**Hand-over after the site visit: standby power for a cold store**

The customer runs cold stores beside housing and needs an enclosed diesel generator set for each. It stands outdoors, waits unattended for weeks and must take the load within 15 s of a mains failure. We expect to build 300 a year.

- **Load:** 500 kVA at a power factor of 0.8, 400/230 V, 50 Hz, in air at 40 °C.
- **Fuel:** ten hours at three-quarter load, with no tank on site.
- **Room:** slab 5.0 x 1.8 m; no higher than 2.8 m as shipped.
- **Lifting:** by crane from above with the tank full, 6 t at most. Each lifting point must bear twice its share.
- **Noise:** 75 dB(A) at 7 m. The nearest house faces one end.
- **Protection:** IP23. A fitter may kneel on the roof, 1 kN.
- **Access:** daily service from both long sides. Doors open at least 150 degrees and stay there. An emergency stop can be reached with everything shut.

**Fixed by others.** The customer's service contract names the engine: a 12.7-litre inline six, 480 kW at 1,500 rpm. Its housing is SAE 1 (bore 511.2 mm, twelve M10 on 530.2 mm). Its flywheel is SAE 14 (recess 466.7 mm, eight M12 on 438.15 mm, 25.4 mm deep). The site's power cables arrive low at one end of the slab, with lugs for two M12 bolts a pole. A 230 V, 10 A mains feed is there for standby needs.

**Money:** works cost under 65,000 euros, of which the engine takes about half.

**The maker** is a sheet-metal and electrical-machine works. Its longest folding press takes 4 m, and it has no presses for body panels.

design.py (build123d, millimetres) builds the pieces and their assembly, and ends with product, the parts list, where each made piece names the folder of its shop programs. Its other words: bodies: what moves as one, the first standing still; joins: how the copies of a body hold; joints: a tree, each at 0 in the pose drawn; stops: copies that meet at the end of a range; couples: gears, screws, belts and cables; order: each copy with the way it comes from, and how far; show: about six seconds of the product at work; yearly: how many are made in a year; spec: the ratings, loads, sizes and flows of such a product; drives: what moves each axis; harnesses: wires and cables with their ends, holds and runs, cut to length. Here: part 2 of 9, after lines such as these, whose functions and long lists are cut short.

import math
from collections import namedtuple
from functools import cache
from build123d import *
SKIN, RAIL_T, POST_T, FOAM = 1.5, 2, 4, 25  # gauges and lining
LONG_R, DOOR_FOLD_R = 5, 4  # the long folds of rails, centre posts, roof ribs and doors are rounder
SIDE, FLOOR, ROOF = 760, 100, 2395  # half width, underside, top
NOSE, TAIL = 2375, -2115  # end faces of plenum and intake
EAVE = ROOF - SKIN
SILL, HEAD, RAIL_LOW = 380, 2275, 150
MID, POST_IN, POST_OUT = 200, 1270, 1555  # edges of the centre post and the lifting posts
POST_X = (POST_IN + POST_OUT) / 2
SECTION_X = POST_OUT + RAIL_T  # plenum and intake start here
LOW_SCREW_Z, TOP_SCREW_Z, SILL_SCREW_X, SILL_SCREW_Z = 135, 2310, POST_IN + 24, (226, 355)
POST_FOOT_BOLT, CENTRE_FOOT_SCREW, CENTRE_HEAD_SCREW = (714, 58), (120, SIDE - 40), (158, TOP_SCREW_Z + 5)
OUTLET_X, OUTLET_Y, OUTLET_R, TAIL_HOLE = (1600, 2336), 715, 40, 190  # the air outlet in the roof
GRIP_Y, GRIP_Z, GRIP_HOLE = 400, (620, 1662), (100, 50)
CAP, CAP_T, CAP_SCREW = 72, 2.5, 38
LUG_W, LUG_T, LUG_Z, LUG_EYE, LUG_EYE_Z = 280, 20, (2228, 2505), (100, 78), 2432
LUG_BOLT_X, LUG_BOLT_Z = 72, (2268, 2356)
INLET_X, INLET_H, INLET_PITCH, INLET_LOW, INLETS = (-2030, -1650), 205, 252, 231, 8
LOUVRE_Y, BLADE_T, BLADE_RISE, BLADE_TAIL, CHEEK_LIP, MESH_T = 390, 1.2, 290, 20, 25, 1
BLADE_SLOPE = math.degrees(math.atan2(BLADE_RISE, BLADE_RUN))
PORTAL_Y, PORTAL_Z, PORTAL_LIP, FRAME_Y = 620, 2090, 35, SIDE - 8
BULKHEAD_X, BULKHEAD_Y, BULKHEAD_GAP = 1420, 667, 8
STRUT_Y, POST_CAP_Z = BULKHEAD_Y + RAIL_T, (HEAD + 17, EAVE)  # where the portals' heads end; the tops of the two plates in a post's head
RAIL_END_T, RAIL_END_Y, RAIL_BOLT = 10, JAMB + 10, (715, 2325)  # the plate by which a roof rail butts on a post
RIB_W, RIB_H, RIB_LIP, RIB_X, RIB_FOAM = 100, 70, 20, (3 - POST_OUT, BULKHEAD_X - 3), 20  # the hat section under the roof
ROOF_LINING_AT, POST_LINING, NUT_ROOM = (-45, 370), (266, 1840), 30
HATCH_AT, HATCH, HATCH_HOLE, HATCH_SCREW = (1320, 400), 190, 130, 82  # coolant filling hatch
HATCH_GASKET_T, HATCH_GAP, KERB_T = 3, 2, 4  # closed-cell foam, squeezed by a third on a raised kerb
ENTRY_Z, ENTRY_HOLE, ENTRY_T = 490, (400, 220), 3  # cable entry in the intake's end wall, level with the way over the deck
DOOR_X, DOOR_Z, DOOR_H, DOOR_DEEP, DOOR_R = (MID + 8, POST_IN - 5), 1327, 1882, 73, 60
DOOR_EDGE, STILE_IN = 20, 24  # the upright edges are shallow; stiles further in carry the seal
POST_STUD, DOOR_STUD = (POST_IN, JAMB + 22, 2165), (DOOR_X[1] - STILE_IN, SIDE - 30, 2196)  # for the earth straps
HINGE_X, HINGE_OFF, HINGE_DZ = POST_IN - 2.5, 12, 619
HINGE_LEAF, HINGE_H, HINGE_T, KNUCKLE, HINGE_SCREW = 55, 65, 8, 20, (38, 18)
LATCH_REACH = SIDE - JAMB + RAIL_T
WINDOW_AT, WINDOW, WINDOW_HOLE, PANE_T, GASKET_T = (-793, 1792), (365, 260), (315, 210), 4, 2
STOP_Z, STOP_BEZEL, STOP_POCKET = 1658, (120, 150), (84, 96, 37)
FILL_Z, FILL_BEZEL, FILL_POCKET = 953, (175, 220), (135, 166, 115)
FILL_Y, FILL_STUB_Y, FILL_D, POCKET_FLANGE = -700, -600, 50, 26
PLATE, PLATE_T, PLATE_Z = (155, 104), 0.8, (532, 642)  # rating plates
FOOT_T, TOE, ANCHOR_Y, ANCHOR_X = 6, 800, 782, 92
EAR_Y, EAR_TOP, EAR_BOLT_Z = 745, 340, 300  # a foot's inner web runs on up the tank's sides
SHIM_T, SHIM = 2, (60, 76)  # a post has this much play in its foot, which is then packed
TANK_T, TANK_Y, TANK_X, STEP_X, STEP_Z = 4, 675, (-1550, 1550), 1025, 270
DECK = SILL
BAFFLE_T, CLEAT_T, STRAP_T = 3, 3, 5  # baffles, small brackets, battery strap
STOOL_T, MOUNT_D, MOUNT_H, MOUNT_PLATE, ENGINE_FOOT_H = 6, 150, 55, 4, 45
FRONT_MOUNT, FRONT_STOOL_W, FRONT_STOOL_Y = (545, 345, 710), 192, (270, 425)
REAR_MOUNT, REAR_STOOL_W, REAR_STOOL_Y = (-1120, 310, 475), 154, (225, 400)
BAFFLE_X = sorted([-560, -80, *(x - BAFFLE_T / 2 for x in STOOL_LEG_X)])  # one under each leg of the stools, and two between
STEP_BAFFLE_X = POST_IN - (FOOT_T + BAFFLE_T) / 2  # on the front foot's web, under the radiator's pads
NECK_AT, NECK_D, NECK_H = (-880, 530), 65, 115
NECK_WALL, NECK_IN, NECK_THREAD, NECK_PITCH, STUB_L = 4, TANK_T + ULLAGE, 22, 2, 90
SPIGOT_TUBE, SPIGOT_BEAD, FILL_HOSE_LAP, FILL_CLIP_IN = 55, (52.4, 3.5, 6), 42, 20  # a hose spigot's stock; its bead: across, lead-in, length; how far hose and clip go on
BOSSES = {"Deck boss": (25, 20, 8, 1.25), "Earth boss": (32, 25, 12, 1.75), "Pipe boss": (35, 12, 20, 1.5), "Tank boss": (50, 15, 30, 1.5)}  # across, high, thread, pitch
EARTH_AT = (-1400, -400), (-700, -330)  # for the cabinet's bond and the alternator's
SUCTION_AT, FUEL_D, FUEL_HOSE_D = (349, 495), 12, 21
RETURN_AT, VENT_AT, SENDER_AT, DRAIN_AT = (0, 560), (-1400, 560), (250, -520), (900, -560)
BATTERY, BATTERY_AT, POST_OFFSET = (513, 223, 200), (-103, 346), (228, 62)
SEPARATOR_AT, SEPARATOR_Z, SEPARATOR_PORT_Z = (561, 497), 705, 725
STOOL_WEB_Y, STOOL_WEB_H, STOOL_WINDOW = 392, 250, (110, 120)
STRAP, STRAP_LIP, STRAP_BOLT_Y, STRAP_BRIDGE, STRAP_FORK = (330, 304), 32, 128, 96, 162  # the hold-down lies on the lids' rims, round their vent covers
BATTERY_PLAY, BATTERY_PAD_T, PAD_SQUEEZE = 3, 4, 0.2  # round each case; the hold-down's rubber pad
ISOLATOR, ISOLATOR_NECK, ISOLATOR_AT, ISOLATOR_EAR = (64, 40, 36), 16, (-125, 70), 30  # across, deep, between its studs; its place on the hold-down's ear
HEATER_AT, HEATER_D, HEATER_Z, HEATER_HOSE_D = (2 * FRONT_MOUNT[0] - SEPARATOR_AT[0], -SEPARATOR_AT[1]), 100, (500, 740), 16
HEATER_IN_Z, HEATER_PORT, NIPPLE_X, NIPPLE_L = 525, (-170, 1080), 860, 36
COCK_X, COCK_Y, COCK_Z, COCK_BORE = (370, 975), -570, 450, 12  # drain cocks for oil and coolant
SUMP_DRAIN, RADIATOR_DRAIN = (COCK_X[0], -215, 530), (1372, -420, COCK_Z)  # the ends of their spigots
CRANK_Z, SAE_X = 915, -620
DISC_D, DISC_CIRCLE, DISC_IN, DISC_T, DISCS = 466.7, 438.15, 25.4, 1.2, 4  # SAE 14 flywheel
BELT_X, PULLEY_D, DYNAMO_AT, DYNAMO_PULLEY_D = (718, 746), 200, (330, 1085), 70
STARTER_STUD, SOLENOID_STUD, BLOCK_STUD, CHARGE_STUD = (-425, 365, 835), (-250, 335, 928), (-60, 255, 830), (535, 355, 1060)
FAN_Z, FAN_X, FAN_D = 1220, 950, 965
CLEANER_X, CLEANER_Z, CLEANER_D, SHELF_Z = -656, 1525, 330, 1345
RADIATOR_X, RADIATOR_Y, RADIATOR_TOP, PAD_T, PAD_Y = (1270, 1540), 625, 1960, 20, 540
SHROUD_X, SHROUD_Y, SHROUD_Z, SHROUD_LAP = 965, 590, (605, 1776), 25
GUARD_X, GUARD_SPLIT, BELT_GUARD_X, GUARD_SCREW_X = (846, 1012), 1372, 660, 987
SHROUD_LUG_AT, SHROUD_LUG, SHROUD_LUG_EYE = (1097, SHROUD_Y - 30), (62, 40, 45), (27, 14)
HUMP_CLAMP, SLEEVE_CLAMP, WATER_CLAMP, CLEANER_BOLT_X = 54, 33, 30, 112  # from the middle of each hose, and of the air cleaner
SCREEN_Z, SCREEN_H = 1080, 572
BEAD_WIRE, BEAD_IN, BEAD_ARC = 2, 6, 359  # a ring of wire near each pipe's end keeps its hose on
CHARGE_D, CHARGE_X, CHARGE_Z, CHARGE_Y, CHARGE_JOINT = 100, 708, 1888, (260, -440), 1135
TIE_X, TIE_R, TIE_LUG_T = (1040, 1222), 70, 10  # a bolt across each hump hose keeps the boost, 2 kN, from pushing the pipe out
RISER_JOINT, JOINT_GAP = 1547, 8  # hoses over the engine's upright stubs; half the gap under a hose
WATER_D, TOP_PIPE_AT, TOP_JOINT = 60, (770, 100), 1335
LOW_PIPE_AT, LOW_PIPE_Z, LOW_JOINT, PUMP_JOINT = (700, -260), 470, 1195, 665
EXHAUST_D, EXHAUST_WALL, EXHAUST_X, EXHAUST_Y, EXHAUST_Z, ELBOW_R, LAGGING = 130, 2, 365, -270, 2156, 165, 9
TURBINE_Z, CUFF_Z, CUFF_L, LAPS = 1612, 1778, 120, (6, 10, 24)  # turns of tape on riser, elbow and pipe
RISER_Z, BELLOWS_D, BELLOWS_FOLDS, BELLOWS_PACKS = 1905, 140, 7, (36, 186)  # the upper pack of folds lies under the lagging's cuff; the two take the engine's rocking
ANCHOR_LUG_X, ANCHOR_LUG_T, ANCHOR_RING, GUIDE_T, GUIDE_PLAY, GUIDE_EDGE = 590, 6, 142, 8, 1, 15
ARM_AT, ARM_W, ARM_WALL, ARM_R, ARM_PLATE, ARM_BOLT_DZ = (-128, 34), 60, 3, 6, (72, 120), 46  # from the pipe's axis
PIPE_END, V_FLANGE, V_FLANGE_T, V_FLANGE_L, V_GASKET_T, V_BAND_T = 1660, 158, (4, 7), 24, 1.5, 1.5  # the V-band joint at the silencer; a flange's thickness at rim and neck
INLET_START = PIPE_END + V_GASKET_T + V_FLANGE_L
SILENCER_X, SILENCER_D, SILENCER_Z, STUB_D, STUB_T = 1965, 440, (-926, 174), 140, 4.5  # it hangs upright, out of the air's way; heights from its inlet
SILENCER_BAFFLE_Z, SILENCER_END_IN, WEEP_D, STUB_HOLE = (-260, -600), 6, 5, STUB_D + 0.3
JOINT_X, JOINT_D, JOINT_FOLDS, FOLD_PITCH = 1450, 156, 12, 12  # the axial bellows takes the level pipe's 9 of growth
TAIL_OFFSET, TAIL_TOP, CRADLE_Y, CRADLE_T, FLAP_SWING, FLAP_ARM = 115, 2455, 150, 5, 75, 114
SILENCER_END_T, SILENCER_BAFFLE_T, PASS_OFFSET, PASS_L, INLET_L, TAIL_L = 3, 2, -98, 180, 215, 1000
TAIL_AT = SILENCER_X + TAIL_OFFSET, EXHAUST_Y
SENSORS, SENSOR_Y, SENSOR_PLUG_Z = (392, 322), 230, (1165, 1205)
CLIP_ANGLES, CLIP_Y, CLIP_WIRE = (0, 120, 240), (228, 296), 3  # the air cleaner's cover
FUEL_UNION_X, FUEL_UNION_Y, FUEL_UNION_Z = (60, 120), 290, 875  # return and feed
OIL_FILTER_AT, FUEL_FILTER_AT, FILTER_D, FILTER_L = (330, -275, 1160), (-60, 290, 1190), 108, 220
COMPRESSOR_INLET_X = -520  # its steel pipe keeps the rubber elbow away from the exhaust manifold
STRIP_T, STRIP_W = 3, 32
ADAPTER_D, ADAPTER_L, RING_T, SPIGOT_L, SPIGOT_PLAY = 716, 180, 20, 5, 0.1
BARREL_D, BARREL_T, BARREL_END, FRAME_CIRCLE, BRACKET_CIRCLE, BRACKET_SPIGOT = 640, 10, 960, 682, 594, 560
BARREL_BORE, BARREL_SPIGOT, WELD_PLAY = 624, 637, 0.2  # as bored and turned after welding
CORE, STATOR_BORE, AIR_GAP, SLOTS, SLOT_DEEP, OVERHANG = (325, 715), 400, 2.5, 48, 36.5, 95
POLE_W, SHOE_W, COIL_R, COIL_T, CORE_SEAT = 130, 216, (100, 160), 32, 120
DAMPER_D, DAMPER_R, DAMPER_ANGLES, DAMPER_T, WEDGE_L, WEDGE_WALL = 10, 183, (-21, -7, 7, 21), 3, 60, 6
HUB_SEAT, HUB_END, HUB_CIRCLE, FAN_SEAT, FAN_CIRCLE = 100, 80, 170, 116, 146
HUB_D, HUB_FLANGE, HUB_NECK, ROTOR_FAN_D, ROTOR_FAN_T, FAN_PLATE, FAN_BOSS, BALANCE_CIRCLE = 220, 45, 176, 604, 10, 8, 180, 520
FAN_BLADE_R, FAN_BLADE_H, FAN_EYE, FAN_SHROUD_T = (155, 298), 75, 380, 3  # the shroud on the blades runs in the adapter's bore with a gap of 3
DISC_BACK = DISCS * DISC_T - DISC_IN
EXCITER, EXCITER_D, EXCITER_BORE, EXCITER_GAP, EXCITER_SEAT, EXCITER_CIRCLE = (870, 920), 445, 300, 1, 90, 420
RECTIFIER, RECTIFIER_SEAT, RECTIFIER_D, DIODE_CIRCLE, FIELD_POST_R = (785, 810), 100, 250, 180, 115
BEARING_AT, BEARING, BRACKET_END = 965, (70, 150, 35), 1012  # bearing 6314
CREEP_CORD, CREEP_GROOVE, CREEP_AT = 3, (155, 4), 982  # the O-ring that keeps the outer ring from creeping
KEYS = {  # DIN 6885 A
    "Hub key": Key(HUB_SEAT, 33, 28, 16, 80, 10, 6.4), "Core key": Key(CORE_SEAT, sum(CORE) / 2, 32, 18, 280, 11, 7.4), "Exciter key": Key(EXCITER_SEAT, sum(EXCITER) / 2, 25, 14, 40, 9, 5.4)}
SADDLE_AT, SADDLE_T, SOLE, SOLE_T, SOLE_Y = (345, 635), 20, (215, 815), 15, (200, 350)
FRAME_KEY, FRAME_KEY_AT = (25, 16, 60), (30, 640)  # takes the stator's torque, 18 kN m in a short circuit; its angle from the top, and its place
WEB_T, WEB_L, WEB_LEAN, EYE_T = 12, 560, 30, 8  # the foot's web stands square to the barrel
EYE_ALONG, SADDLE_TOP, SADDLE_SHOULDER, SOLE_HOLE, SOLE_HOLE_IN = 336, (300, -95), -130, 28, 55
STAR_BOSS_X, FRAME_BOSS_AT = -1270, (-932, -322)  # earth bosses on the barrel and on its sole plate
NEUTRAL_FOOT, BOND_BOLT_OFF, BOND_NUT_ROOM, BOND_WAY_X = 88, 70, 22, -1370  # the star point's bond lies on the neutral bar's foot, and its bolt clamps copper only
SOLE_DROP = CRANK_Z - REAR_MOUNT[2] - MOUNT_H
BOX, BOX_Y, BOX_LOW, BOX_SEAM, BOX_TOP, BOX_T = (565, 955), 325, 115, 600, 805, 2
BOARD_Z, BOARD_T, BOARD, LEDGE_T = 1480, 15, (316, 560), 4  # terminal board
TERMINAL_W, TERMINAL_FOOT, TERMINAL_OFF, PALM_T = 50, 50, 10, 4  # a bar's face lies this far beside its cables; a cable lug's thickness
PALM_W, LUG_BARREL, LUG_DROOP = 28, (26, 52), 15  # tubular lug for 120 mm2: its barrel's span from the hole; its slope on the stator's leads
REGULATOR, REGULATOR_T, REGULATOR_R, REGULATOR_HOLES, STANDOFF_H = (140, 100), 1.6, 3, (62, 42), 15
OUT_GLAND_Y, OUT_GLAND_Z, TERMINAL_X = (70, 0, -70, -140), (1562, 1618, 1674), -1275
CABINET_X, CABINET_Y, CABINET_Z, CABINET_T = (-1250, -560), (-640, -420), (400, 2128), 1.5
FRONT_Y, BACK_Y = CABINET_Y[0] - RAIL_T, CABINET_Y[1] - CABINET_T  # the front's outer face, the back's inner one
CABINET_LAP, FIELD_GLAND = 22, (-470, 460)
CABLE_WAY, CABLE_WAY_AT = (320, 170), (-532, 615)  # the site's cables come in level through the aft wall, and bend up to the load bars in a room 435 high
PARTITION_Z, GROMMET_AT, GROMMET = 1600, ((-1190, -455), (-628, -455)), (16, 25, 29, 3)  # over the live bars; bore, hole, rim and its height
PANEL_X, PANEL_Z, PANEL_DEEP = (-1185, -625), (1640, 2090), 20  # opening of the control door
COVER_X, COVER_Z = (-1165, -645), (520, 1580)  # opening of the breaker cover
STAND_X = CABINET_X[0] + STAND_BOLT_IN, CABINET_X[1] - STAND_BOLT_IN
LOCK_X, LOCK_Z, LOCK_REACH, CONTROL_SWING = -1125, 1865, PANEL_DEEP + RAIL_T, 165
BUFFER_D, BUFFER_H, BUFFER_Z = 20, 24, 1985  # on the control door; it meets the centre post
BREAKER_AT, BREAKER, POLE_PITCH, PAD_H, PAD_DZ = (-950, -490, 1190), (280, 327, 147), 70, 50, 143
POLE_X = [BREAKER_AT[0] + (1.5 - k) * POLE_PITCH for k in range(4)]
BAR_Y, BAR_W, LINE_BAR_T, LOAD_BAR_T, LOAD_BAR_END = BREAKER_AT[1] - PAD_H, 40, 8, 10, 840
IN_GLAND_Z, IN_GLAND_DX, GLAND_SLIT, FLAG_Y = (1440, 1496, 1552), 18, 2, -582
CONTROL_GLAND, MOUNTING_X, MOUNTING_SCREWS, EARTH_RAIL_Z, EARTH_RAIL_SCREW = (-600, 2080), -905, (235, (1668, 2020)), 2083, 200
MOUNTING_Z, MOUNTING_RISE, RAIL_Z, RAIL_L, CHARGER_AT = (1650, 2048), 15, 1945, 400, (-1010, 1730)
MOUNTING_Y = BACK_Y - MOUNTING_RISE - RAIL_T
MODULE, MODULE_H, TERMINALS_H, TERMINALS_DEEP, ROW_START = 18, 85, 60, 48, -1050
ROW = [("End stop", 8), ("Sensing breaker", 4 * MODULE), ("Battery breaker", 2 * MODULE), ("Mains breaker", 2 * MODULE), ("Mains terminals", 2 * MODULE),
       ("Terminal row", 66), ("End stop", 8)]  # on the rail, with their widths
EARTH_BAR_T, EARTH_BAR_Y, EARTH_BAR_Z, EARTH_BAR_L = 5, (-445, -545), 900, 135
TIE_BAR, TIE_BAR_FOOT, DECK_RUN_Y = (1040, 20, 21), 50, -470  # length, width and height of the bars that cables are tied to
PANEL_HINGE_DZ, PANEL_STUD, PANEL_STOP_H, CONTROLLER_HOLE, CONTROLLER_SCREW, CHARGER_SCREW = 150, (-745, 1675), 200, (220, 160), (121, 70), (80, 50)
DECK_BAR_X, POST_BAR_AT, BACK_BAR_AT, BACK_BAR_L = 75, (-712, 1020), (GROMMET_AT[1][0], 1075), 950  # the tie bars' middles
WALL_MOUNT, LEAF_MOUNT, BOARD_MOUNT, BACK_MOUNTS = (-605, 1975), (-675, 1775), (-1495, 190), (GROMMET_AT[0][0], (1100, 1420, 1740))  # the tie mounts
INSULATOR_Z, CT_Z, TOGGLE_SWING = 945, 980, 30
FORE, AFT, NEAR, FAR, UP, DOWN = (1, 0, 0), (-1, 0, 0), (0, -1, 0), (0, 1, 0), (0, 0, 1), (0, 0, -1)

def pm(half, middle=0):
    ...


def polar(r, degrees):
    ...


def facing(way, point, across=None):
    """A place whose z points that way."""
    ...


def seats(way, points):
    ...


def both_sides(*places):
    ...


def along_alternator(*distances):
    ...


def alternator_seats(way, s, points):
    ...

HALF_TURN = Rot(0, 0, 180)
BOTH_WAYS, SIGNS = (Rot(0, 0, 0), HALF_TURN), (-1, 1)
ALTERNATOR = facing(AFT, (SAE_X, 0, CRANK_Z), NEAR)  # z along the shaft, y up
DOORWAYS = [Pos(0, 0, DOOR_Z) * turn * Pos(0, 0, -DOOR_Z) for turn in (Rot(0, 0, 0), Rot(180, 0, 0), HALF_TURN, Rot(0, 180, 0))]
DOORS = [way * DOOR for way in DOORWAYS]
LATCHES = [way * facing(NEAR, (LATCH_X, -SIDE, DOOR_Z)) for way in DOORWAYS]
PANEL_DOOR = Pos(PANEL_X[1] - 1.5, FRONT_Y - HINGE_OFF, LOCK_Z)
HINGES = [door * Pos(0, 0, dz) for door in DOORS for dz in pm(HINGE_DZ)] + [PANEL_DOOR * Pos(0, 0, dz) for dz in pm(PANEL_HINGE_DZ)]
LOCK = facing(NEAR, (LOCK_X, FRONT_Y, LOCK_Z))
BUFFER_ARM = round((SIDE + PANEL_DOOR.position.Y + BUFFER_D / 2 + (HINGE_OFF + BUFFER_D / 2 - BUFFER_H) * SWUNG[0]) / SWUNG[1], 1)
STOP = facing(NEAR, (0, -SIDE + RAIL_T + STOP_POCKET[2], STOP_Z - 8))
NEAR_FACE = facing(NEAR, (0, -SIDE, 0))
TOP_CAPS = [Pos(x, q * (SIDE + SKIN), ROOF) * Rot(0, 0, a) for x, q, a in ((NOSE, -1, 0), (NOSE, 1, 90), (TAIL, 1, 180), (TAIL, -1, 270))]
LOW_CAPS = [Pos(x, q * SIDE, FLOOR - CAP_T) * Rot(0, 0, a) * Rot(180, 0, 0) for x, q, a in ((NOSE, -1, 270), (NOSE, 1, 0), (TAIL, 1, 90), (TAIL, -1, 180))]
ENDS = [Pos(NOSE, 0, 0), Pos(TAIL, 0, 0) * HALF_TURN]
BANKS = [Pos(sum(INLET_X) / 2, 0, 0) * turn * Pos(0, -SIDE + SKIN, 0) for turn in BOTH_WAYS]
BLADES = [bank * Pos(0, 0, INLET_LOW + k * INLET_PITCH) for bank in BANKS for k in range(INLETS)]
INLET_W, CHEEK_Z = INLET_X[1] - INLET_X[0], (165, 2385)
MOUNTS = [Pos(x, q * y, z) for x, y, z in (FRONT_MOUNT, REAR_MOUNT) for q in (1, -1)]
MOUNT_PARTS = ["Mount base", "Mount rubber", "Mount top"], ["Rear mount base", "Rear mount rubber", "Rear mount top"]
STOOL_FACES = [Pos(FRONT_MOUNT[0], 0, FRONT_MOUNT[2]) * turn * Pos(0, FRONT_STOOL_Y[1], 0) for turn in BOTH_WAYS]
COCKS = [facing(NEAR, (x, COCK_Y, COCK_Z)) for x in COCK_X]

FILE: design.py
FILL_ENDS = facing(DOWN, (0, FILL_STUB_Y, DECK - NECK_IN + STUB_L), AFT), Pos(0, FILL_Y, FILL_Z - FILL_POCKET[1] / 2 - 50)  # the two spigots' ends in the filler hose
NIPPLE = facing(NEAR, (NIPPLE_X, LOW_PIPE_AT[1] - WATER_D / 2, LOW_PIPE_Z))
ENGINE = Pos(SAE_X, 0, CRANK_Z)
SILENCER = Pos(SILENCER_X, EXHAUST_Y, EXHAUST_Z)
V_JOINT = facing(FORE, (PIPE_END + V_GASKET_T / 2, EXHAUST_Y, EXHAUST_Z))
ARM_END = Pos(ANCHOR_LUG_X + ANCHOR_LUG_T, EXHAUST_Y + ARM_AT[0], EXHAUST_Z + ARM_AT[1])
ARM_L = BULKHEAD_X - ANCHOR_LUG_X - ANCHOR_LUG_T - 2 * GUIDE_T
SILENCER_BAFFLES = [SILENCER * Pos(0, 0, z) for z in SILENCER_BAFFLE_Z]
FLAP = Pos(TAIL_AT[0] - FLAP_ARM, TAIL_AT[1], TAIL_TOP + 18)
CHARGE_HOSES = [facing(FORE, (CHARGE_JOINT, y, CHARGE_Z)) for y in CHARGE_Y]
CHARGE_SLEEVES = [facing(UP, (CHARGE_X, y, RISER_JOINT)) for y in CHARGE_Y]
TIES = [facing(FORE, (TIE_X[0], y, CHARGE_Z), outward) for y, outward in zip(CHARGE_Y, (FAR, NEAR))]
WATER_HOSES = [facing(UP, (*TOP_PIPE_AT, RISER_JOINT)), facing(FORE, (TOP_JOINT, TOP_PIPE_AT[1], CHARGE_Z)),
               facing(UP, (*LOW_PIPE_AT, PUMP_JOINT), AFT), facing(FORE, (LOW_JOINT, LOW_PIPE_AT[1], LOW_PIPE_Z))]
BREAKER_PLACE = facing(NEAR, BREAKER_AT)
OUT_GLANDS = seats(FORE, [(SAE_X - BOX[0], y, z) for y in OUT_GLAND_Y for z in OUT_GLAND_Z])
IN_GLANDS = seats(FAR, [*[(x + IN_GLAND_DX, CABINET_Y[1], z) for x in POLE_X for z in IN_GLAND_Z], (CONTROL_GLAND[0], CABINET_Y[1], CONTROL_GLAND[1])])
SIDE_GLAND = facing(FORE, (CABINET_X[1], *FIELD_GLAND))
CABLES = len(OUT_GLANDS)  # three to a pole
TERMINAL_BARS = [Pos(TERMINAL_X, y - TERMINAL_OFF, BOARD_Z + BOARD_T) for y in OUT_GLAND_Y]
BOND_Y = OUT_GLAND_Y[3] - TERMINAL_OFF - BOND_BOLT_OFF
BATTERIES = [Pos(*BATTERY_AT, DECK) * turn * Pos(-BATTERY[0] / 2 - BATTERY_PLAY, 0, 0) for turn in BOTH_WAYS]
HOLD_DOWN = Pos(*BATTERY_AT, DECK + BATTERY[2] + BATTERY_PAD_T - PAD_SQUEEZE)
ISOLATOR_PLACE = HOLD_DOWN * facing(FAR, (ISOLATOR_AT[0], STRAP[1] / 2 - STRAP_T, ISOLATOR_AT[1]))
DOOR_CORNERS = (1, -1), (1, 1), (-1, 1), (-1, -1)
EARTH_STUDS = [facing((w * s, 0, 0), (s * x, q * y, z)) for s, q in DOOR_CORNERS for w, (x, y, z) in ((-1, POST_STUD), (1, DOOR_STUD))]
EARTH_STUDS += [facing(FAR, (PANEL_STUD[0], FRONT_Y + SKIN, PANEL_STUD[1]))]  # on the control door
# On the battery posts: rear +, rear -, front +, front -. The cable leaves along x.
POST_CLAMPS = [at * Pos(-POST_OFFSET[0], y, BATTERY[2]) for at in BATTERIES for y in (POST_OFFSET[1], -POST_OFFSET[1])]
ROW_PLACES = [(name, facing(NEAR, (ROW_START + sum(w for _, w in ROW[:k]) + wide / 2, MOUNTING_Y, RAIL_Z))) for k, (name, wide) in enumerate(ROW)]
DAMPER_AT = [polar(DAMPER_R, pole + a) for pole in range(0, 360, 90) for a in DAMPER_ANGLES]

PLACES = {
    # base and tank
    "Foot": both_sides(Pos(POST_X, 0, 0)),
    "Tank pan": [Pos(0, 0, FLOOR)],
    "Tank deck": [Pos(0, 0, DECK)],
    "Tank baffle": [Pos(x, 0, FLOOR + TANK_T) for x in BAFFLE_X],
    "Step baffle": [Pos(STEP_BAFFLE_X, 0, FLOOR + TANK_T)],
    "Front stool": [Pos(FRONT_MOUNT[0], 0, DECK) * turn * Pos(0, FRONT_MOUNT[1], 0) for turn in BOTH_WAYS],
    "Stool leg": [Pos(FRONT_MOUNT[0], 0, DECK) * turn * Pos(FRONT_STOOL_W / 2, sum(FRONT_STOOL_Y) / 2, 0) for turn in BOTH_WAYS],
    "Stool web": [Pos(FRONT_MOUNT[0], q * STOOL_WEB_Y, DECK) for q in (1, -1)],
    "Rear stool": [Pos(REAR_MOUNT[0], 0, DECK) * turn * Pos(0, REAR_MOUNT[1], 0) for turn in BOTH_WAYS],
    "Separator bracket": STOOL_FACES[:1],
    "Heater bracket": STOOL_FACES[1:],
    "Radiator pad": [Pos(sum(RADIATOR_X) / 2, y, STEP_Z) for y in pm(PAD_Y)],
    "Cabinet stand": [Pos(x, sum(CABINET_Y) / 2, DECK) for x in STAND_X],
    "Battery stop": [at * Pos(-BATTERY[0] / 2 - BATTERY_PLAY, 0, 0) for at in BATTERIES],
    "Deck boss": [Pos(BATTERY_AT[0], y, DECK) for y in pm(STRAP_BOLT_Y, BATTERY_AT[1])],
    "Earth boss": [*(Pos(*at, DECK) for at in EARTH_AT), Pos(STAR_BOSS_X, 0, CRANK_Z + BARREL_D / 2), Pos(*FRAME_BOSS_AT, CRANK_Z - SOLE_DROP + SOLE_T)],
    "Tie bar": [Pos(DECK_BAR_X, DECK_RUN_Y, DECK), facing(FORE, (RAIL_T - MID, *POST_BAR_AT), UP)],
    "Cock bracket": [Pos(x, COCK_Y, DECK) for x in COCK_X],
    "Filler neck": [Pos(*NECK_AT, DECK)],
    "Filler spigot": [FILL_ENDS[0]],
    "Filler stub": [FILL_ENDS[1]],
    "Pipe boss": [Pos(*at, DECK) for at in (SUCTION_AT, RETURN_AT)],
    "Dip pipe": [Pos(*at, DECK) for at in (SUCTION_AT, RETURN_AT)],
    "Tank boss": [Pos(*VENT_AT, DECK), Pos(*SENDER_AT, DECK), facing(DOWN, (*DRAIN_AT, FLOOR))],
    "Tank vent": [Pos(*VENT_AT, DECK + BOSSES["Tank boss"][1])],
    "Level sender": [Pos(*SENDER_AT, DECK + BOSSES["Tank boss"][1])],
    "Drain plug": [facing(DOWN, (*DRAIN_AT, FLOOR - BOSSES["Tank boss"][1]))],
    "Tank cap": [Pos(*NECK_AT, DECK + NECK_H)],
    **dict.fromkeys(MOUNT_PARTS[0], MOUNTS[:2]),
    **dict.fromkeys(MOUNT_PARTS[1], MOUNTS[2:]),
    "Mount washer": [at * Pos(0, 0, MOUNT_H + foot) for at, foot in zip(MOUNTS, (ENGINE_FOOT_H, ENGINE_FOOT_H, SOLE_T, SOLE_T))],
    "Battery": BATTERIES,
    "Plus clamp": POST_CLAMPS[::2],
    "Minus clamp": POST_CLAMPS[1::2],
    "Battery strap": [HOLD_DOWN],
    "Battery pad": [HOLD_DOWN],
    "Isolator": [ISOLATOR_PLACE],
    "Isolator key": [ISOLATOR_PLACE],
    "Isolator nut": [ISOLATOR_PLACE * Pos(0, 0, STRAP_T)],
    "Separator head": [Pos(*SEPARATOR_AT, SEPARATOR_Z)],
    "Separator can": [Pos(*SEPARATOR_AT, SEPARATOR_Z)],
    "Separator bowl": [Pos(*SEPARATOR_AT, SEPARATOR_Z)],
    "Suction hose": [Pos(*SUCTION_AT, DECK)],
    "Fuel clamp": [Pos(*SUCTION_AT, DECK + 42), *(facing(FORE, (SEPARATOR_AT[0] - 141, SEPARATOR_AT[1] - back, SEPARATOR_PORT_Z), across) for back, across in ((0, DOWN), (38, UP))),
                   *(Pos(x, FUEL_UNION_Y, FUEL_UNION_Z + 15) for x in reversed(FUEL_UNION_X)), Pos(*RETURN_AT, DECK + 42)],  # two each on the suction, feed and return hoses
    "Feed hose": [Pos(*SEPARATOR_AT, SEPARATOR_Z)],
    "Return hose": [Pos(*RETURN_AT, DECK)],
    "Drain cock": COCKS,
    "Drain cock lever": [at * facing(FAR, (0, 0, 28)) for at in COCKS],
    "Drain cock nut": [at * Pos(0, 0, -STOOL_T) * Rot(180, 0, 0) for at in COCKS],
    "Oil drain hose": [Pos(SUMP_DRAIN)],
    "Coolant drain hose": [Pos(RADIATOR_DRAIN)],
    "Drain clamp": [facing(NEAR, SUMP_DRAIN) * Pos(0, 0, -15), COCKS[0] * Pos(0, 0, -33), facing(FORE, RADIATOR_DRAIN) * Pos(0, 0, 15), COCKS[1] * Pos(0, 0, -33)],
    "Jacket heater": [Pos(*HEATER_AT, HEATER_Z[0])],
    "Heater feed hose": [Pos(*HEATER_AT, HEATER_IN_Z)],
    "Heater riser hose": [Pos(*HEATER_AT, HEATER_Z[1])],
    "Heater clamp": [NIPPLE * Pos(0, 0, 20), facing(FORE, (HEATER_AT[0] + 70, HEATER_AT[1], HEATER_IN_Z)),
                     facing(UP, (*HEATER_AT, HEATER_Z[1] + 20), AFT), facing(NEAR, (HEATER_AT[0], HEATER_PORT[0] - 24, HEATER_PORT[1]))],
    # canopy frame
    "Right post": both_sides(Pos(POST_X, -SIDE, 0)),
    "Left post": both_sides(Pos(-POST_X, -SIDE, 0)),
    "Post cap": both_sides(*(Pos(x, POST_T - SIDE, z) for x in pm(POST_X) for z in POST_CAP_Z)),
    "Post shim": both_sides(*seats(FORE, [(POST_OUT, y, POST_FOOT_BOLT[1]) for y in pm(POST_FOOT_BOLT[0])])),
    "Post lining": [way * Pos(POST_X, POST_T - SIDE, DOOR_Z) for way in DOORWAYS],
    "Lifting lug": both_sides(*(Pos(x, -SIDE, LUG_EYE_Z) for x in (POST_X, -POST_X))),
    "Sill rail": both_sides(Pos(0, -SIDE, SILL)),
    "Roof rail": both_sides(Pos(0, -SIDE, HEAD)),
    "Rail end plate": both_sides(*(Pos(x, -SIDE, HEAD) for x in pm(POST_IN - RAIL_END_T / 2))),
    "Rail lining": both_sides(*(Pos(x, -SIDE, (HEAD + EAVE) / 2) for x in pm((MID + POST_IN) / 2))),
    "Service post": [Pos(0, -SIDE, SILL)],
    "Centre post": [HALF_TURN * Pos(0, -SIDE, SILL)],
    "Service post lining": [Pos(0, -SIDE, SILL)],
    "Centre post lining": [HALF_TURN * Pos(0, -SIDE, SILL)],
    "Stop pocket": [NEAR_FACE * Pos(0, STOP_Z, -RAIL_T)],
    "Stop bezel": [NEAR_FACE * Pos(0, STOP_Z, 0)],
    "Filler pocket": [NEAR_FACE * Pos(0, FILL_Z, -RAIL_T)],
    "Filler bezel": [NEAR_FACE * Pos(0, FILL_Z, 0)],
    "Filler cap": [Pos(0, FILL_Y, FILL_Z - FILL_POCKET[1] / 2 + 40)],
    "Filler hose": [Pos(0, FILL_STUB_Y, DECK)],
    "Filler clamp": [at * Pos(0, 0, FILL_CLIP_IN) for at in FILL_ENDS],
    "Rating plate": [NEAR_FACE * Pos(0, z, 0) for z in PLATE_Z],
    "Stop button body": [STOP],
    "Stop button head": [STOP],
    "Stop button nut": [STOP],
    "Stop button contacts": [STOP],
    "Bulkhead": [Pos(BULKHEAD_X, 0, RADIATOR_TOP)],
    "Bulkhead leg near": [Pos(BULKHEAD_X, -BULKHEAD_Y, STEP_Z)],
    "Bulkhead leg far": [Pos(BULKHEAD_X, BULKHEAD_Y, STEP_Z)],
    "Spreader": [Pos(POST_OUT - LONG_R, 0, EAVE)],
    "Bulkhead seal": [Pos(BULKHEAD_X, y, STEP_Z) for y in pm(RADIATOR_Y + STRIP_W / 2)],
    "Bulkhead top seal": [Pos(BULKHEAD_X, 0, RADIATOR_TOP)],
    "Rear header": [Pos(-POST_OUT, 0, PORTAL_Z)],
    "Portal leg": [Pos(-POST_OUT, -PORTAL_Y, SILL)],
    "Portal leg far": [Pos(-POST_OUT, PORTAL_Y, SILL)],
    "Roof panel": [Pos(0, 0, ROOF)],
    "Roof rib": [Pos(0, 0, EAVE)],
    "Rib cleat": [Pos(-POST_OUT, 0, EAVE - RIB_H), Pos(BULKHEAD_X, 0, EAVE - RIB_H) * HALF_TURN],
    "Cover strip": both_sides(Pos(POST_OUT, 0, ROOF)),
    "Roof lining": [Pos(ROOF_LINING_AT[0], -ROOF_LINING_AT[1], EAVE)],
    "Hatch roof lining": [Pos(*ROOF_LINING_AT, EAVE)],
    "Rib lining": [Pos(0, 0, EAVE - RIB_H)],
    "Hatch kerb": [Pos(*HATCH_AT, ROOF)],
    "Hatch gasket": [Pos(*HATCH_AT, ROOF + KERB_T)],
    "Roof hatch": [Pos(*HATCH_AT, ROOF + KERB_T + HATCH_GAP)],
    # plenum and intake
    "Plenum side near": [Pos(SECTION_X, -SIDE, FLOOR)],
    "Plenum side far": [Pos(SECTION_X, SIDE, FLOOR)],
    "Plenum lining": [Pos((SECTION_X + NOSE) / 2, y, 1225) for y in pm(SIDE - SKIN - FOAM / 2)],
    "Plenum floor": [Pos(SECTION_X, 0, FLOOR)],
    "Outlet roof": [Pos(SECTION_X, 0, ROOF)],
    "Outlet mesh": [Pos(sum(OUTLET_X) / 2, 0, EAVE)],
    "Outlet grating": [Pos(sum(OUTLET_X) / 2, 0, EAVE)],
    "Intake side near": [Pos(-SECTION_X, -SIDE, FLOOR)],
    "Intake side far": [Pos(-SECTION_X, SIDE, FLOOR)],
    "Intake floor": [Pos(-SECTION_X, 0, FLOOR)],
    "Entry plate": [facing(AFT, (TAIL, 0, ENTRY_Z))],
    "Intake roof": [Pos(-SECTION_X, 0, ROOF)],
    "Intake roof lining": [Pos((TAIL - POST_OUT) / 2, 0, EAVE)],
    "Louvre cheek": [bank * Pos(0, 0, sum(CHEEK_Z) / 2) * Rot(0, a, 0) * Pos(INLET_W / 2, 0, 0) for bank in BANKS for a in (0, 180)],
    "Louvre blade": BLADES,
    "Blade lining": [at * Rot(BLADE_SLOPE, 0, 0) * Pos(0, 20, -BLADE_T) for at in BLADES],
    "Rodent screen": [bank * Pos(0, SIDE - SKIN - LOUVRE_Y, INLET_LOW + BLADE_RISE) for bank in BANKS],
    "Lower end panel": [ENDS[0] * Pos(0, 0, GRIP_Z[0])],
    "Entry end panel": [ENDS[1] * Pos(0, 0, GRIP_Z[0])],
    "Upper end panel": [end * Pos(0, 0, GRIP_Z[1]) for end in ENDS],
    "End lining": [end * Pos(-SKIN, 0, z) for end, z in zip(ENDS, GRIP_Z)],
    "Hot end lining": [ENDS[0] * Pos(-SKIN, 0, GRIP_Z[1])],
    "Entry end lining": [ENDS[1] * Pos(-SKIN, 0, GRIP_Z[0])],
    "Grip": [end * facing(FORE, (0, y, z)) for z in GRIP_Z for end in ENDS for y in pm(GRIP_Y)],
    "Corner cap": TOP_CAPS + LOW_CAPS,
    # doors
    "Door": DOORS[:3],
    "Window door": DOORS[3:],
    "Door stile": [way * Pos(x, SKIN - SIDE, DOOR_Z) * Rot(0, a, 0) for way in DOORWAYS for x, a in ((DOOR_X[1] - STILE_IN, 0), (DOOR_X[0] + STILE_IN, 180))],
    "Door lining": DOORS[:3],
    "Window door lining": DOORS[3:],
    "Door seal": DOORS,
    "Window gasket": [NEAR_FACE * Pos(*WINDOW_AT, 0)],
    "Window pane": [NEAR_FACE * Pos(*WINDOW_AT, GASKET_T)],
    "Hinge frame leaf": HINGES,
    "Hinge door leaf": HINGES,
    "Earth stud": [at * Pos(0, 0, -t) for at, t in zip(EARTH_STUDS, (POST_T, SKIN) * 4 + (SKIN,))],
    "Latch dish": LATCHES,
    "Latch handle": LATCHES,
    "Latch cam": [at * Pos(0, 0, -LATCH_REACH) for at in LATCHES] + [LOCK * Pos(0, 0, -LOCK_REACH)],
    # engine
    "Engine": [ENGINE],
    "Crankshaft": [ENGINE],
    "Engine foot": [Pos(FRONT_MOUNT[0], 0, FRONT_MOUNT[2] + MOUNT_H) * turn * Pos(0, FRONT_MOUNT[1], 0) for turn in BOTH_WAYS],
    "Turbocharger": [ENGINE],
    "Heat shield": [ENGINE],
    "Engine filter": [Pos(OIL_FILTER_AT), Pos(FUEL_FILTER_AT)],
    "Engine control unit": [ENGINE],
    "Feed fuse": [facing(FAR, STARTER_STUD, DOWN)],
    "Engine hose": [ENGINE],
    "Sensor lead": [ENGINE],
    "Sensor plug": [Pos(x, SENSOR_Y, SENSOR_PLUG_Z[0]) for x in SENSORS],
    "Charging alternator": [Pos(BELT_X[0], *DYNAMO_AT)],
    "Charging stator": [Pos(BELT_X[0], *DYNAMO_AT)],
    "Charging pulley": [Pos(BELT_X[0], *DYNAMO_AT)],
    "Fan pulley": [Pos(BELT_X[0], 0, FAN_Z)],
    "Belt": [Pos(BELT_X[0], 0, CRANK_Z)],
    "Fan": [facing(FORE, (FAN_X, 0, FAN_Z))],
    "Air cleaner": [Pos(CLEANER_X, 0, CLEANER_Z)],
    "Cleaner clip": [Pos(CLEANER_X, 0, CLEANER_Z) * Rot(0, a, 0) for a in CLIP_ANGLES],
    "Air duct": [Pos(CLEANER_X, EXHAUST_Y, CLEANER_Z)],
    "Duct clamp": [facing(NEAR, (CLEANER_X, -130, CLEANER_Z)), facing(FORE, (COMPRESSOR_INLET_X + 16, EXHAUST_Y, CLEANER_Z))],
    # cooling
    "Radiator": [Pos(RADIATOR_X[0], 0, FAN_Z)],
    "Charge cooler": [Pos(RADIATOR_X[0], 0, FAN_Z)],
    "Shroud": [Pos(SHROUD_X, 0, FAN_Z)],
    "Shroud bottom": [Pos(SHROUD_X, 0, SHROUD_Z[0])],
    "Shroud top": [Pos(SHROUD_X, 0, SHROUD_Z[1])],
    "Shroud lug": [Pos(SHROUD_LUG_AT[0], 0, SHROUD_Z[1]) * turn * Pos(0, SHROUD_LUG_AT[1], 0) for turn in BOTH_WAYS],
    "Fan guard": [Pos(GUARD_X[0], 0, SHROUD_Z[1])],
    "Fan screen": [Pos(GUARD_X[0] - SKIN / 2, 0, GUARD_SPLIT + 4) * turn for turn in (HALF_TURN, Rot(0, 0, 0))],
    "Guard side": [Pos(GUARD_X[1], y, SHROUD_Z[0]) for y in pm(SHROUD_Y + SKIN / 2)],
    "Belt screen near": [Pos(BELT_GUARD_X, -SHROUD_Y, SCREEN_Z)],
    "Belt screen far": [Pos(BELT_GUARD_X, SHROUD_Y, SCREEN_Z)],
    "Belt cover near": [Pos(BELT_GUARD_X, -SHROUD_Y, GUARD_SPLIT)],
    "Belt cover far": [Pos(BELT_GUARD_X, SHROUD_Y, GUARD_SPLIT)],
    "Guard floor": [Pos(GUARD_X[1], 0, SHROUD_Z[0])],
    "Charge pipe": [Pos(CHARGE_X, CHARGE_Y[0], CHARGE_Z)],
    "Hot charge pipe": [Pos(CHARGE_X, CHARGE_Y[1], CHARGE_Z)],
    "Charge bead": [at * Pos(0, 0, s * (JOINT_GAP + BEAD_IN)) for at, s in zip(CHARGE_HOSES + CHARGE_SLEEVES, (-1, -1, 1, 1))],
    "Tie lug": TIES,
    "Hump hose": CHARGE_HOSES[:1],
    "Charge hose": CHARGE_SLEEVES[:1],
    "Hot hump hose": CHARGE_HOSES[1:],
    "Hot charge hose": CHARGE_SLEEVES[1:],
    "Charge clamp": [at * Pos(0, 0, d) * Rot(0, 0, -90) for at in CHARGE_HOSES for d in pm(HUMP_CLAMP)] + [at * Pos(0, 0, d) for at in CHARGE_SLEEVES for d in pm(SLEEVE_CLAMP)],
    "Top water pipe": [Pos(*TOP_PIPE_AT, CHARGE_Z)],
    "Bottom water pipe": [Pos(*LOW_PIPE_AT, LOW_PIPE_Z)],
    "Water bead": [at * Pos(0, 0, s * (JOINT_GAP + BEAD_IN)) for at, s in zip(WATER_HOSES, (1, -1, -1, -1))],
    "Heater nipple": [NIPPLE],
    "Water hose": WATER_HOSES,
    "Water clamp": [at * Pos(0, 0, d) for at in WATER_HOSES for d in pm(WATER_CLAMP)],
    # exhaust
    "Exhaust bellows": [Pos(EXHAUST_X, EXHAUST_Y, TURBINE_Z)],
    "Exhaust riser": [Pos(EXHAUST_X, EXHAUST_Y, RISER_Z)],
    "Exhaust elbow": [Pos(EXHAUST_X, EXHAUST_Y, EXHAUST_Z)],
    "Exhaust pipe": [Pos(EXHAUST_X + ELBOW_R, EXHAUST_Y, EXHAUST_Z)],
    "Expansion joint": [facing(FORE, (JOINT_X, EXHAUST_Y, EXHAUST_Z))],
    "Exhaust lagging": [Pos(EXHAUST_X, EXHAUST_Y, EXHAUST_Z)],
    "Exhaust clamp": [facing(UP, (EXHAUST_X, EXHAUST_Y, CUFF_Z - 14), AFT)],
    "Anchor lug": [Pos(ANCHOR_LUG_X, EXHAUST_Y, EXHAUST_Z)],
    "Arm plate": [ARM_END],
    "Exhaust arm": [ARM_END * Pos(GUIDE_T, 0, 0)],
    "Exhaust guide": [Pos(BULKHEAD_X, EXHAUST_Y, EXHAUST_Z)],
    "Exhaust gasket": [V_JOINT],
    "Coupling clamp": [V_JOINT],
    "Inlet flange": [V_JOINT * Pos(0, 0, V_GASKET_T / 2)],
    "Silencer shell": [SILENCER],
    "Silencer end": [SILENCER * Pos(0, 0, SILENCER_Z[0] + SILENCER_END_IN)],
    "Silencer top": [SILENCER * Pos(0, 0, SILENCER_Z[1] - SILENCER_END_IN)],
    "Silencer baffle": SILENCER_BAFFLES,
    "Silencer tube": [at * Pos(PASS_OFFSET, 0, 0) for at in SILENCER_BAFFLES],
    "Silencer inlet": [Pos(INLET_START, EXHAUST_Y, EXHAUST_Z)],
    "Tail pipe": [Pos(*TAIL_AT, TAIL_TOP)],
    "Silencer cradle": [SILENCER * Rot(a, 0, 0) * Pos(0, -CRADLE_Y, 0) for a in (0, 180)],
    "Rain cap collar": [FLAP],
    "Rain cap flap": [FLAP],
    # alternator
    "Adapter": along_alternator(0),
    "Outlet screen": [ALTERNATOR * Pos(0, 0, ADAPTER_L / 2) * Rot(0, a, 0) for a in (0, 180)],
    "Barrel": along_alternator(ADAPTER_L),
    "Barrel flange": along_alternator(ADAPTER_L),
    "Barrel ring": along_alternator(BARREL_END),
    "Saddle": [ALTERNATOR * Pos(0, 0, s + SADDLE_T / 2) * Rot(0, a, 0) for a in (180, 0) for s in SADDLE_AT],
    "Foot web": [ALTERNATOR * Pos(0, 0, SAE_X - REAR_MOUNT[0]) * Rot(0, a, 0) * Rot(0, 0, WEB_LEAN) * Pos(0, -BARREL_D / 2, 0) for a in (180, 0)],
    "Sole plate": [Pos(REAR_MOUNT[0], 0, CRANK_Z - SOLE_DROP + SOLE_T / 2) * Rot(a, 0, 0) * Pos(0, REAR_MOUNT[1], 0) for a in (0, 180)],
    "Lifting eye": [ALTERNATOR * Pos(0, 0, EYE_ALONG) * Rot(0, a, 0) for a in (0, 180)],
    "Stator core": along_alternator(CORE[0]),
    "Stator winding": along_alternator(CORE[0]),
    "Stator wedges": along_alternator(CORE[0]),
    "Frame key": [ALTERNATOR * Rot(0, 0, FRAME_KEY_AT[0]) * Pos(0, BARREL_BORE / 2, FRAME_KEY_AT[1])],

    "End bracket": along_alternator(BARREL_END),
    "Inlet cover": along_alternator(BRACKET_END),
    "Exciter stator core": along_alternator(EXCITER[0]),
    "Exciter stator winding": along_alternator(EXCITER[0]),
    "Shaft": along_alternator(0),
    "Rotor core": along_alternator(CORE[0]),
    "Damper plate": along_alternator(CORE[0] - DAMPER_T, CORE[1]),
    "Damper bar": alternator_seats(UP, sum(CORE) / 2, DAMPER_AT),
    "Coil wedge": [ALTERNATOR * Pos(0, 0, s) * Rot(0, 0, 90 * k) for s in pm(100, sum(CORE) / 2) for k in range(4)],
    "Field coil": [ALTERNATOR * Pos(0, 0, sum(CORE) / 2) * Rot(0, 0, 90 * k) * facing(FORE, (COIL_R[0], 0, 0)) for k in range(4)],
    "Exciter rotor core": along_alternator(EXCITER[0]),
    "Exciter rotor winding": along_alternator(EXCITER[0]),
    "Exciter wedges": along_alternator(EXCITER[0]),
    "Rectifier": along_alternator(RECTIFIER[0]),
    "Bearing inner ring": along_alternator(BEARING_AT),
    "Bearing outer ring": along_alternator(BEARING_AT),
    "Circlip": along_alternator(BEARING_AT + BEARING[2]),
    "Creep ring": along_alternator(CREEP_AT),
    "Hub": along_alternator(DISC_BACK),
    **{name: [ALTERNATOR * Pos(0, key.seat / 2 - key.in_shaft, key.at)] for name, key in KEYS.items()},
    "Rotor fan": along_alternator(HUB_END),
    "Rotor fan shroud": along_alternator(HUB_END + FAN_PLATE + FAN_BLADE_H),
    "Coupling disc": along_alternator(*(k * DISC_T - DISC_IN for k in range(DISCS))),
    "Box front": along_alternator(BOX[0]),
    "Gland panel": along_alternator(BOX[0]),
    "Box back": along_alternator(BOX[1]),
    "Box side": [ALTERNATOR * Pos(0, BOX_LOW, sum(BOX) / 2) * Rot(0, a, 0) * Pos(BOX_Y, 0, 0) for a in (0, 180)],
    "Box hood": [ALTERNATOR * Pos(0, BOX_TOP, sum(BOX) / 2)],
    "Board ledge": [Pos(SAE_X - BOX[0] - BOX_T, 0, BOARD_Z), Pos(SAE_X - BOX[1] + BOX_T, 0, BOARD_Z) * HALF_TURN],
    "Terminal board": [Pos(SAE_X - sum(BOX) / 2, 0, BOARD_Z)],
    "Terminal bar": TERMINAL_BARS[:3],
    "Neutral bar": TERMINAL_BARS[3:],
    "Cable lug": [*(facing(NEAR, (TERMINAL_X, y - TERMINAL_OFF - LINE_BAR_T, z), AFT) * Rot(0, 0, LUG_DROOP) for y in OUT_GLAND_Y for z in OUT_GLAND_Z),
                  *seats(FAR, [(TERMINAL_X, y - TERMINAL_OFF, z) for y in OUT_GLAND_Y for z in OUT_GLAND_Z]),
                  *(facing(AFT, (x + IN_GLAND_DX + TERMINAL_OFF, FLAG_Y, z), FAR) for x in POLE_X for z in IN_GLAND_Z)],  # on the stator's leads, and on both ends of the power cables
    "Regulator board": [Pos(SAE_X - sum(BOX) / 2, 205, BOARD_Z + BOARD_T + STANDOFF_H)],
    "Cable gland": [*OUT_GLANDS, *IN_GLANDS, SIDE_GLAND],
    "Gland nut": [at * Pos(0, 0, -t) * Rot(180, 0, 0) for glands, t in ((OUT_GLANDS, BOX_T), ([*IN_GLANDS, SIDE_GLAND], CABINET_T)) for at in glands],
    # cabinet
    "Cabinet": [Pos(sum(CABINET_X) / 2, CABINET_Y[1], CABINET_Z[0])],
    "Cabinet floor": [Pos(sum(CABINET_X) / 2, CABINET_Y[0], CABINET_Z[0])],
    "Cabinet top": [Pos(sum(CABINET_X) / 2, CABINET_Y[0], CABINET_Z[1])],
    "Cabinet partition": [Pos(sum(CABINET_X) / 2, CABINET_Y[0], PARTITION_Z)],
    "Grommet": [Pos(*at, PARTITION_Z) for at in GROMMET_AT],
    "Gland plate": [facing(AFT, (CABINET_X[0], *CABLE_WAY_AT), UP)],
    "Cabinet tie bar": [facing(NEAR, (BACK_BAR_AT[0], BACK_Y, BACK_BAR_AT[1]), UP)],
    "Mounting plate": [Pos(MOUNTING_X, BACK_Y, RAIL_Z)],
    "Earth rail": [facing(NEAR, (MOUNTING_X, BACK_Y, EARTH_RAIL_Z))],
    "Earth bar": [Pos(CABINET_X[0] + CABINET_T, EARTH_BAR_Y[1], EARTH_BAR_Z)],
    "Tie mount": [facing(AFT, (CABINET_X[1] - CABINET_T, *WALL_MOUNT), DOWN), facing(FAR, (LEAF_MOUNT[0], FRONT_Y + SKIN, LEAF_MOUNT[1]), DOWN),
                  facing(UP, (*BOARD_MOUNT, BOARD_Z + BOARD_T), NEAR), *(facing(NEAR, (BACK_MOUNTS[0], BACK_Y, z), UP) for z in BACK_MOUNTS[1])],
    "Cabinet front": [Pos(sum(CABINET_X) / 2, CABINET_Y[0], CABINET_Z[0])],
    "Control door stop": [Pos(PANEL_X[0], CABINET_Y[0], LOCK_Z)],
    "Control door": [PANEL_DOOR],
    "Door buffer": [PANEL_DOOR * facing(NEAR, (-BUFFER_ARM, HINGE_OFF, BUFFER_Z - LOCK_Z))],
    "Lock housing": [LOCK],
    "Lock insert": [LOCK],
    "Lock nut": [LOCK * Pos(0, 0, -SKIN) * Rot(180, 0, 0)],
    "Controller": [facing(NEAR, (WINDOW_AT[0] - 20, FRONT_Y, WINDOW_AT[1]))],
    "Battery charger": [facing(NEAR, (CHARGER_AT[0], MOUNTING_Y, CHARGER_AT[1]))],
    "Hat rail": [facing(NEAR, (MOUNTING_X, MOUNTING_Y, RAIL_Z))],
    **{name: [at for other, at in ROW_PLACES if other == name] for name, _ in ROW},
    "Breaker cover": [Pos(sum(COVER_X) / 2, FRONT_Y, sum(COVER_Z) / 2)],
    "Breaker plate": [Pos(BREAKER_AT)],
    "Breaker": [BREAKER_PLACE],
    "Breaker toggle": [BREAKER_PLACE * Pos(0, 0, 115)],
    "Line bar": [Pos(x, BAR_Y, BREAKER_AT[2] + PAD_DZ) for x in POLE_X],
    "Load bar": [Pos(x, BAR_Y, LOAD_BAR_END) for x in POLE_X],
    "Bar insulator": [facing(NEAR, (x, BREAKER_AT[1], INSULATOR_Z)) for x in POLE_X],
    "Current transformer": [Pos(x, BAR_Y - LOAD_BAR_T / 2, CT_Z) for x in POLE_X[:3]],
}

# ---------------------------------------------------------------- screws
CLEARANCE = {4: 4.5, 5: 5.5, 6: 6.6, 8: 9, 10: 11, 12: 13.5, 16: 17.5}
PITCH = {4: 0.7, 5: 0.8, 6: 1, 8: 1.25, 10: 1.5, 12: 1.75, 16: 2}
FLOATING, FLOAT_HOLE = ("sills", "roof sides", "roof ends"), 12  # these holes give 2 each way under their flanged heads, for the tolerance of the welded base
TAP_DRILL = {4: 3.3, 5: 4.2, 6: 5, 8: 6.8, 10: 8.5, 12: 10.2, 16: 14}
CONICAL = {8: (18, 2), 10: (23, 2.5), 12: (29, 3)}  # DIN 6796 washers, pressed flat; they are captive on the bolts and nuts of bar joints
BOLT_FLANGE = 14.2, 1.1  # DIN 6921 and 6923, M6
HEXAGON = {5: (8, 3.5, 4.7), 6: (10, 4, 5.2), 8: (13, 5.3, 6.8), 10: (16, 6.4, 8.4), 12: (18, 7.5, 10.8), 16: (24, 10, 14.8)}  # flats, head, nut
WELD_NUT = 16, 24, 13  # DIN 929: thread, flats, height
BUTTON = {4: (7.6, 2.2, 2.5), 5: (9.5, 2.75, 3), 6: (10.5, 3.3, 4), 8: (17.8, 4.4, 5), 16: (28, 8.8, 10)}  # head, height, key
CLINCH = {5: (6.4, 8.7, 2, 0.9), 6: (8.7, 11, 4, 0.9), 8: (10.5, 12.7, 5.5, 1.4)}  # hole, body, height, shank
SCREWS = {f"{kind} M{d}x{length}": (kind, d, length) for kind, sizes in {
    "Screw": ((4, 6), (5, 12), (6, 12), (6, 16), (8, 16), (16, 45)),
    "Bar bolt": ((8, 25), (8, 35), (10, 25), (10, 30), (12, 25)),
    "Flange bolt": ((6, 12),),
    "Exhaust bolt": ((8, 16), (10, 25)),
    "Bolt": ((6, 40), (8, 16), (8, 20), (8, 35), (8, 70), (10, 16), (10, 25), (10, 35), (12, 25), (12, 35), (16, 30), (16, 35), (16, 65)),
}.items() for d, length in sizes} | {"Holder stud": ("Holder", 6, 10), "Holder socket": ("Holder", 6, 12), "Standoff": ("Standoff", 4, 8), "Strap pillar": ("Standoff", 8, 12),
                                     "Tie bolt": ("Tie", 8, 200)}

# grip: what lies between the head and the nut, or the tapped piece; into: the pieces that carry the clinch nut or the thread.
Fixing = namedtuple("Fixing", "screw seats grip through into nut tapped")


def clinched(screw, places, grip, through, into):
    return Fixing(screw, places, grip, through, into, f"Clinch nut M{SCREWS[screw][1]}", 0)


def bolted(screw, places, grip, through):
    return Fixing(screw, places, grip, through, [], f"{'Bar nut' if SCREWS[screw][0] == 'Bar bolt' else 'Nut'} M{SCREWS[screw][1]}", 0)


def weld_nutted(screw, places, grip, through, into):
    return Fixing(screw, places, grip, through + into, into, f"Weld nut M{SCREWS[screw][1]}", 0)


def tapped(screw, places, grip, through, into, deep):
    return Fixing(screw, places, grip, through, into, None, deep)


def side_seats(y, points):
    """Seats on both long sides, at these x and z."""
    return [facing((0, q, 0), (x, q * y, z)) for q in SIGNS for x, z in points]


def cap_seats(caps):
    return [at * s for at in caps for s in (facing(NEAR, (-CAP_SCREW, -CAP_T, -CAP_SCREW)), facing(FORE, (CAP_T, CAP_SCREW, -CAP_SCREW)))]


def hinge_seats(hinges, leaf):
    return [at * facing(NEAR, (leaf * HINGE_SCREW[0], HINGE_OFF - HINGE_T, z)) for at in hinges for z in pm(HINGE_SCREW[1])]


def corner_seats(at, half_u, half_v, height):
    return [at * Pos(u, v, height) for u in pm(half_u) for v in pm(half_v)]


POSTS, MID_POSTS, LEAVES = ["Right post", "Left post"], ["Service post", "Centre post"], ["Door", "Window door"]
SIDES = ["Plenum side near", "Plenum side far", "Intake side near", "Intake side far"]
FLOORS, END_ROOFS = ["Plenum floor", "Intake floor"], ["Outlet roof", "Intake roof"]
END_PANELS, END_LININGS = ["Lower end panel", "Entry end panel", "Upper end panel"], ["End lining", "Hot end lining", "Entry end lining"]
BOX_ENDS, BOX_BARS = ["Box front", "Box back"], ["Terminal bar", "Neutral bar"]
BULKHEAD_LEGS, BELT_SCREENS, BELT_COVERS = ([f"{name} near", f"{name} far"] for name in ("Bulkhead leg", "Belt screen", "Belt cover"))
PANEL_SCREW = "Screw M8x16"
HATCH_SCREWS = [(i * HATCH_SCREW, k * HATCH_SCREW) for i in (-1, 0, 1) for k in (-1, 0, 1) if i or k]

FIXINGS = {
    # canopy
    "post ears": weld_nutted("Bolt M16x30", both_sides(*seats(AFT, [(POST_IN - FOOT_T, y, z) for y in pm(POST_FOOT_BOLT[0]) for z in (POST_FOOT_BOLT[1], EAR_BOLT_Z)])),
                             FOOT_T + POST_T, ["Foot"], POSTS),
    "post feet": weld_nutted("Bolt M16x30", [at * Pos(0, 0, SHIM_T + FOOT_T) for at in PLACES["Post shim"]], FOOT_T + SHIM_T + POST_T, ["Foot", "Post shim"], POSTS),
    "rail ends": tapped("Bolt M10x16", both_sides(*seats(FORE, [(POST_IN + POST_T, y, RAIL_BOLT[1]) for y in pm(RAIL_BOLT[0])])), POST_T, POSTS, ["Rail end plate"], RAIL_END_T),
    "lugs": bolted("Screw M16x45", side_seats(SIDE + LUG_T, [(x, z) for middle in pm(POST_X) for x in pm(LUG_BOLT_X, middle) for z in LUG_BOLT_Z]),
                   LUG_T + POST_T, ["Lifting lug", *POSTS]),
    "sills": clinched(PANEL_SCREW, side_seats(SIDE + RAIL_T, [(x, z) for x in pm(SILL_SCREW_X) for z in SILL_SCREW_Z]), RAIL_T + POST_T, ["Sill rail"], POSTS),
    "centre feet": clinched(PANEL_SCREW, seats(UP, [(x, y, SILL + RAIL_T) for x in pm(CENTRE_FOOT_SCREW[0]) for y in pm(CENTRE_FOOT_SCREW[1])]), 2 * RAIL_T, MID_POSTS, ["Sill rail"]),
    "centre heads": clinched(PANEL_SCREW, side_seats(SIDE + RAIL_T, [(x, CENTRE_HEAD_SCREW[1]) for x in pm(CENTRE_HEAD_SCREW[0])]), 2 * RAIL_T, ["Roof rail"], MID_POSTS),
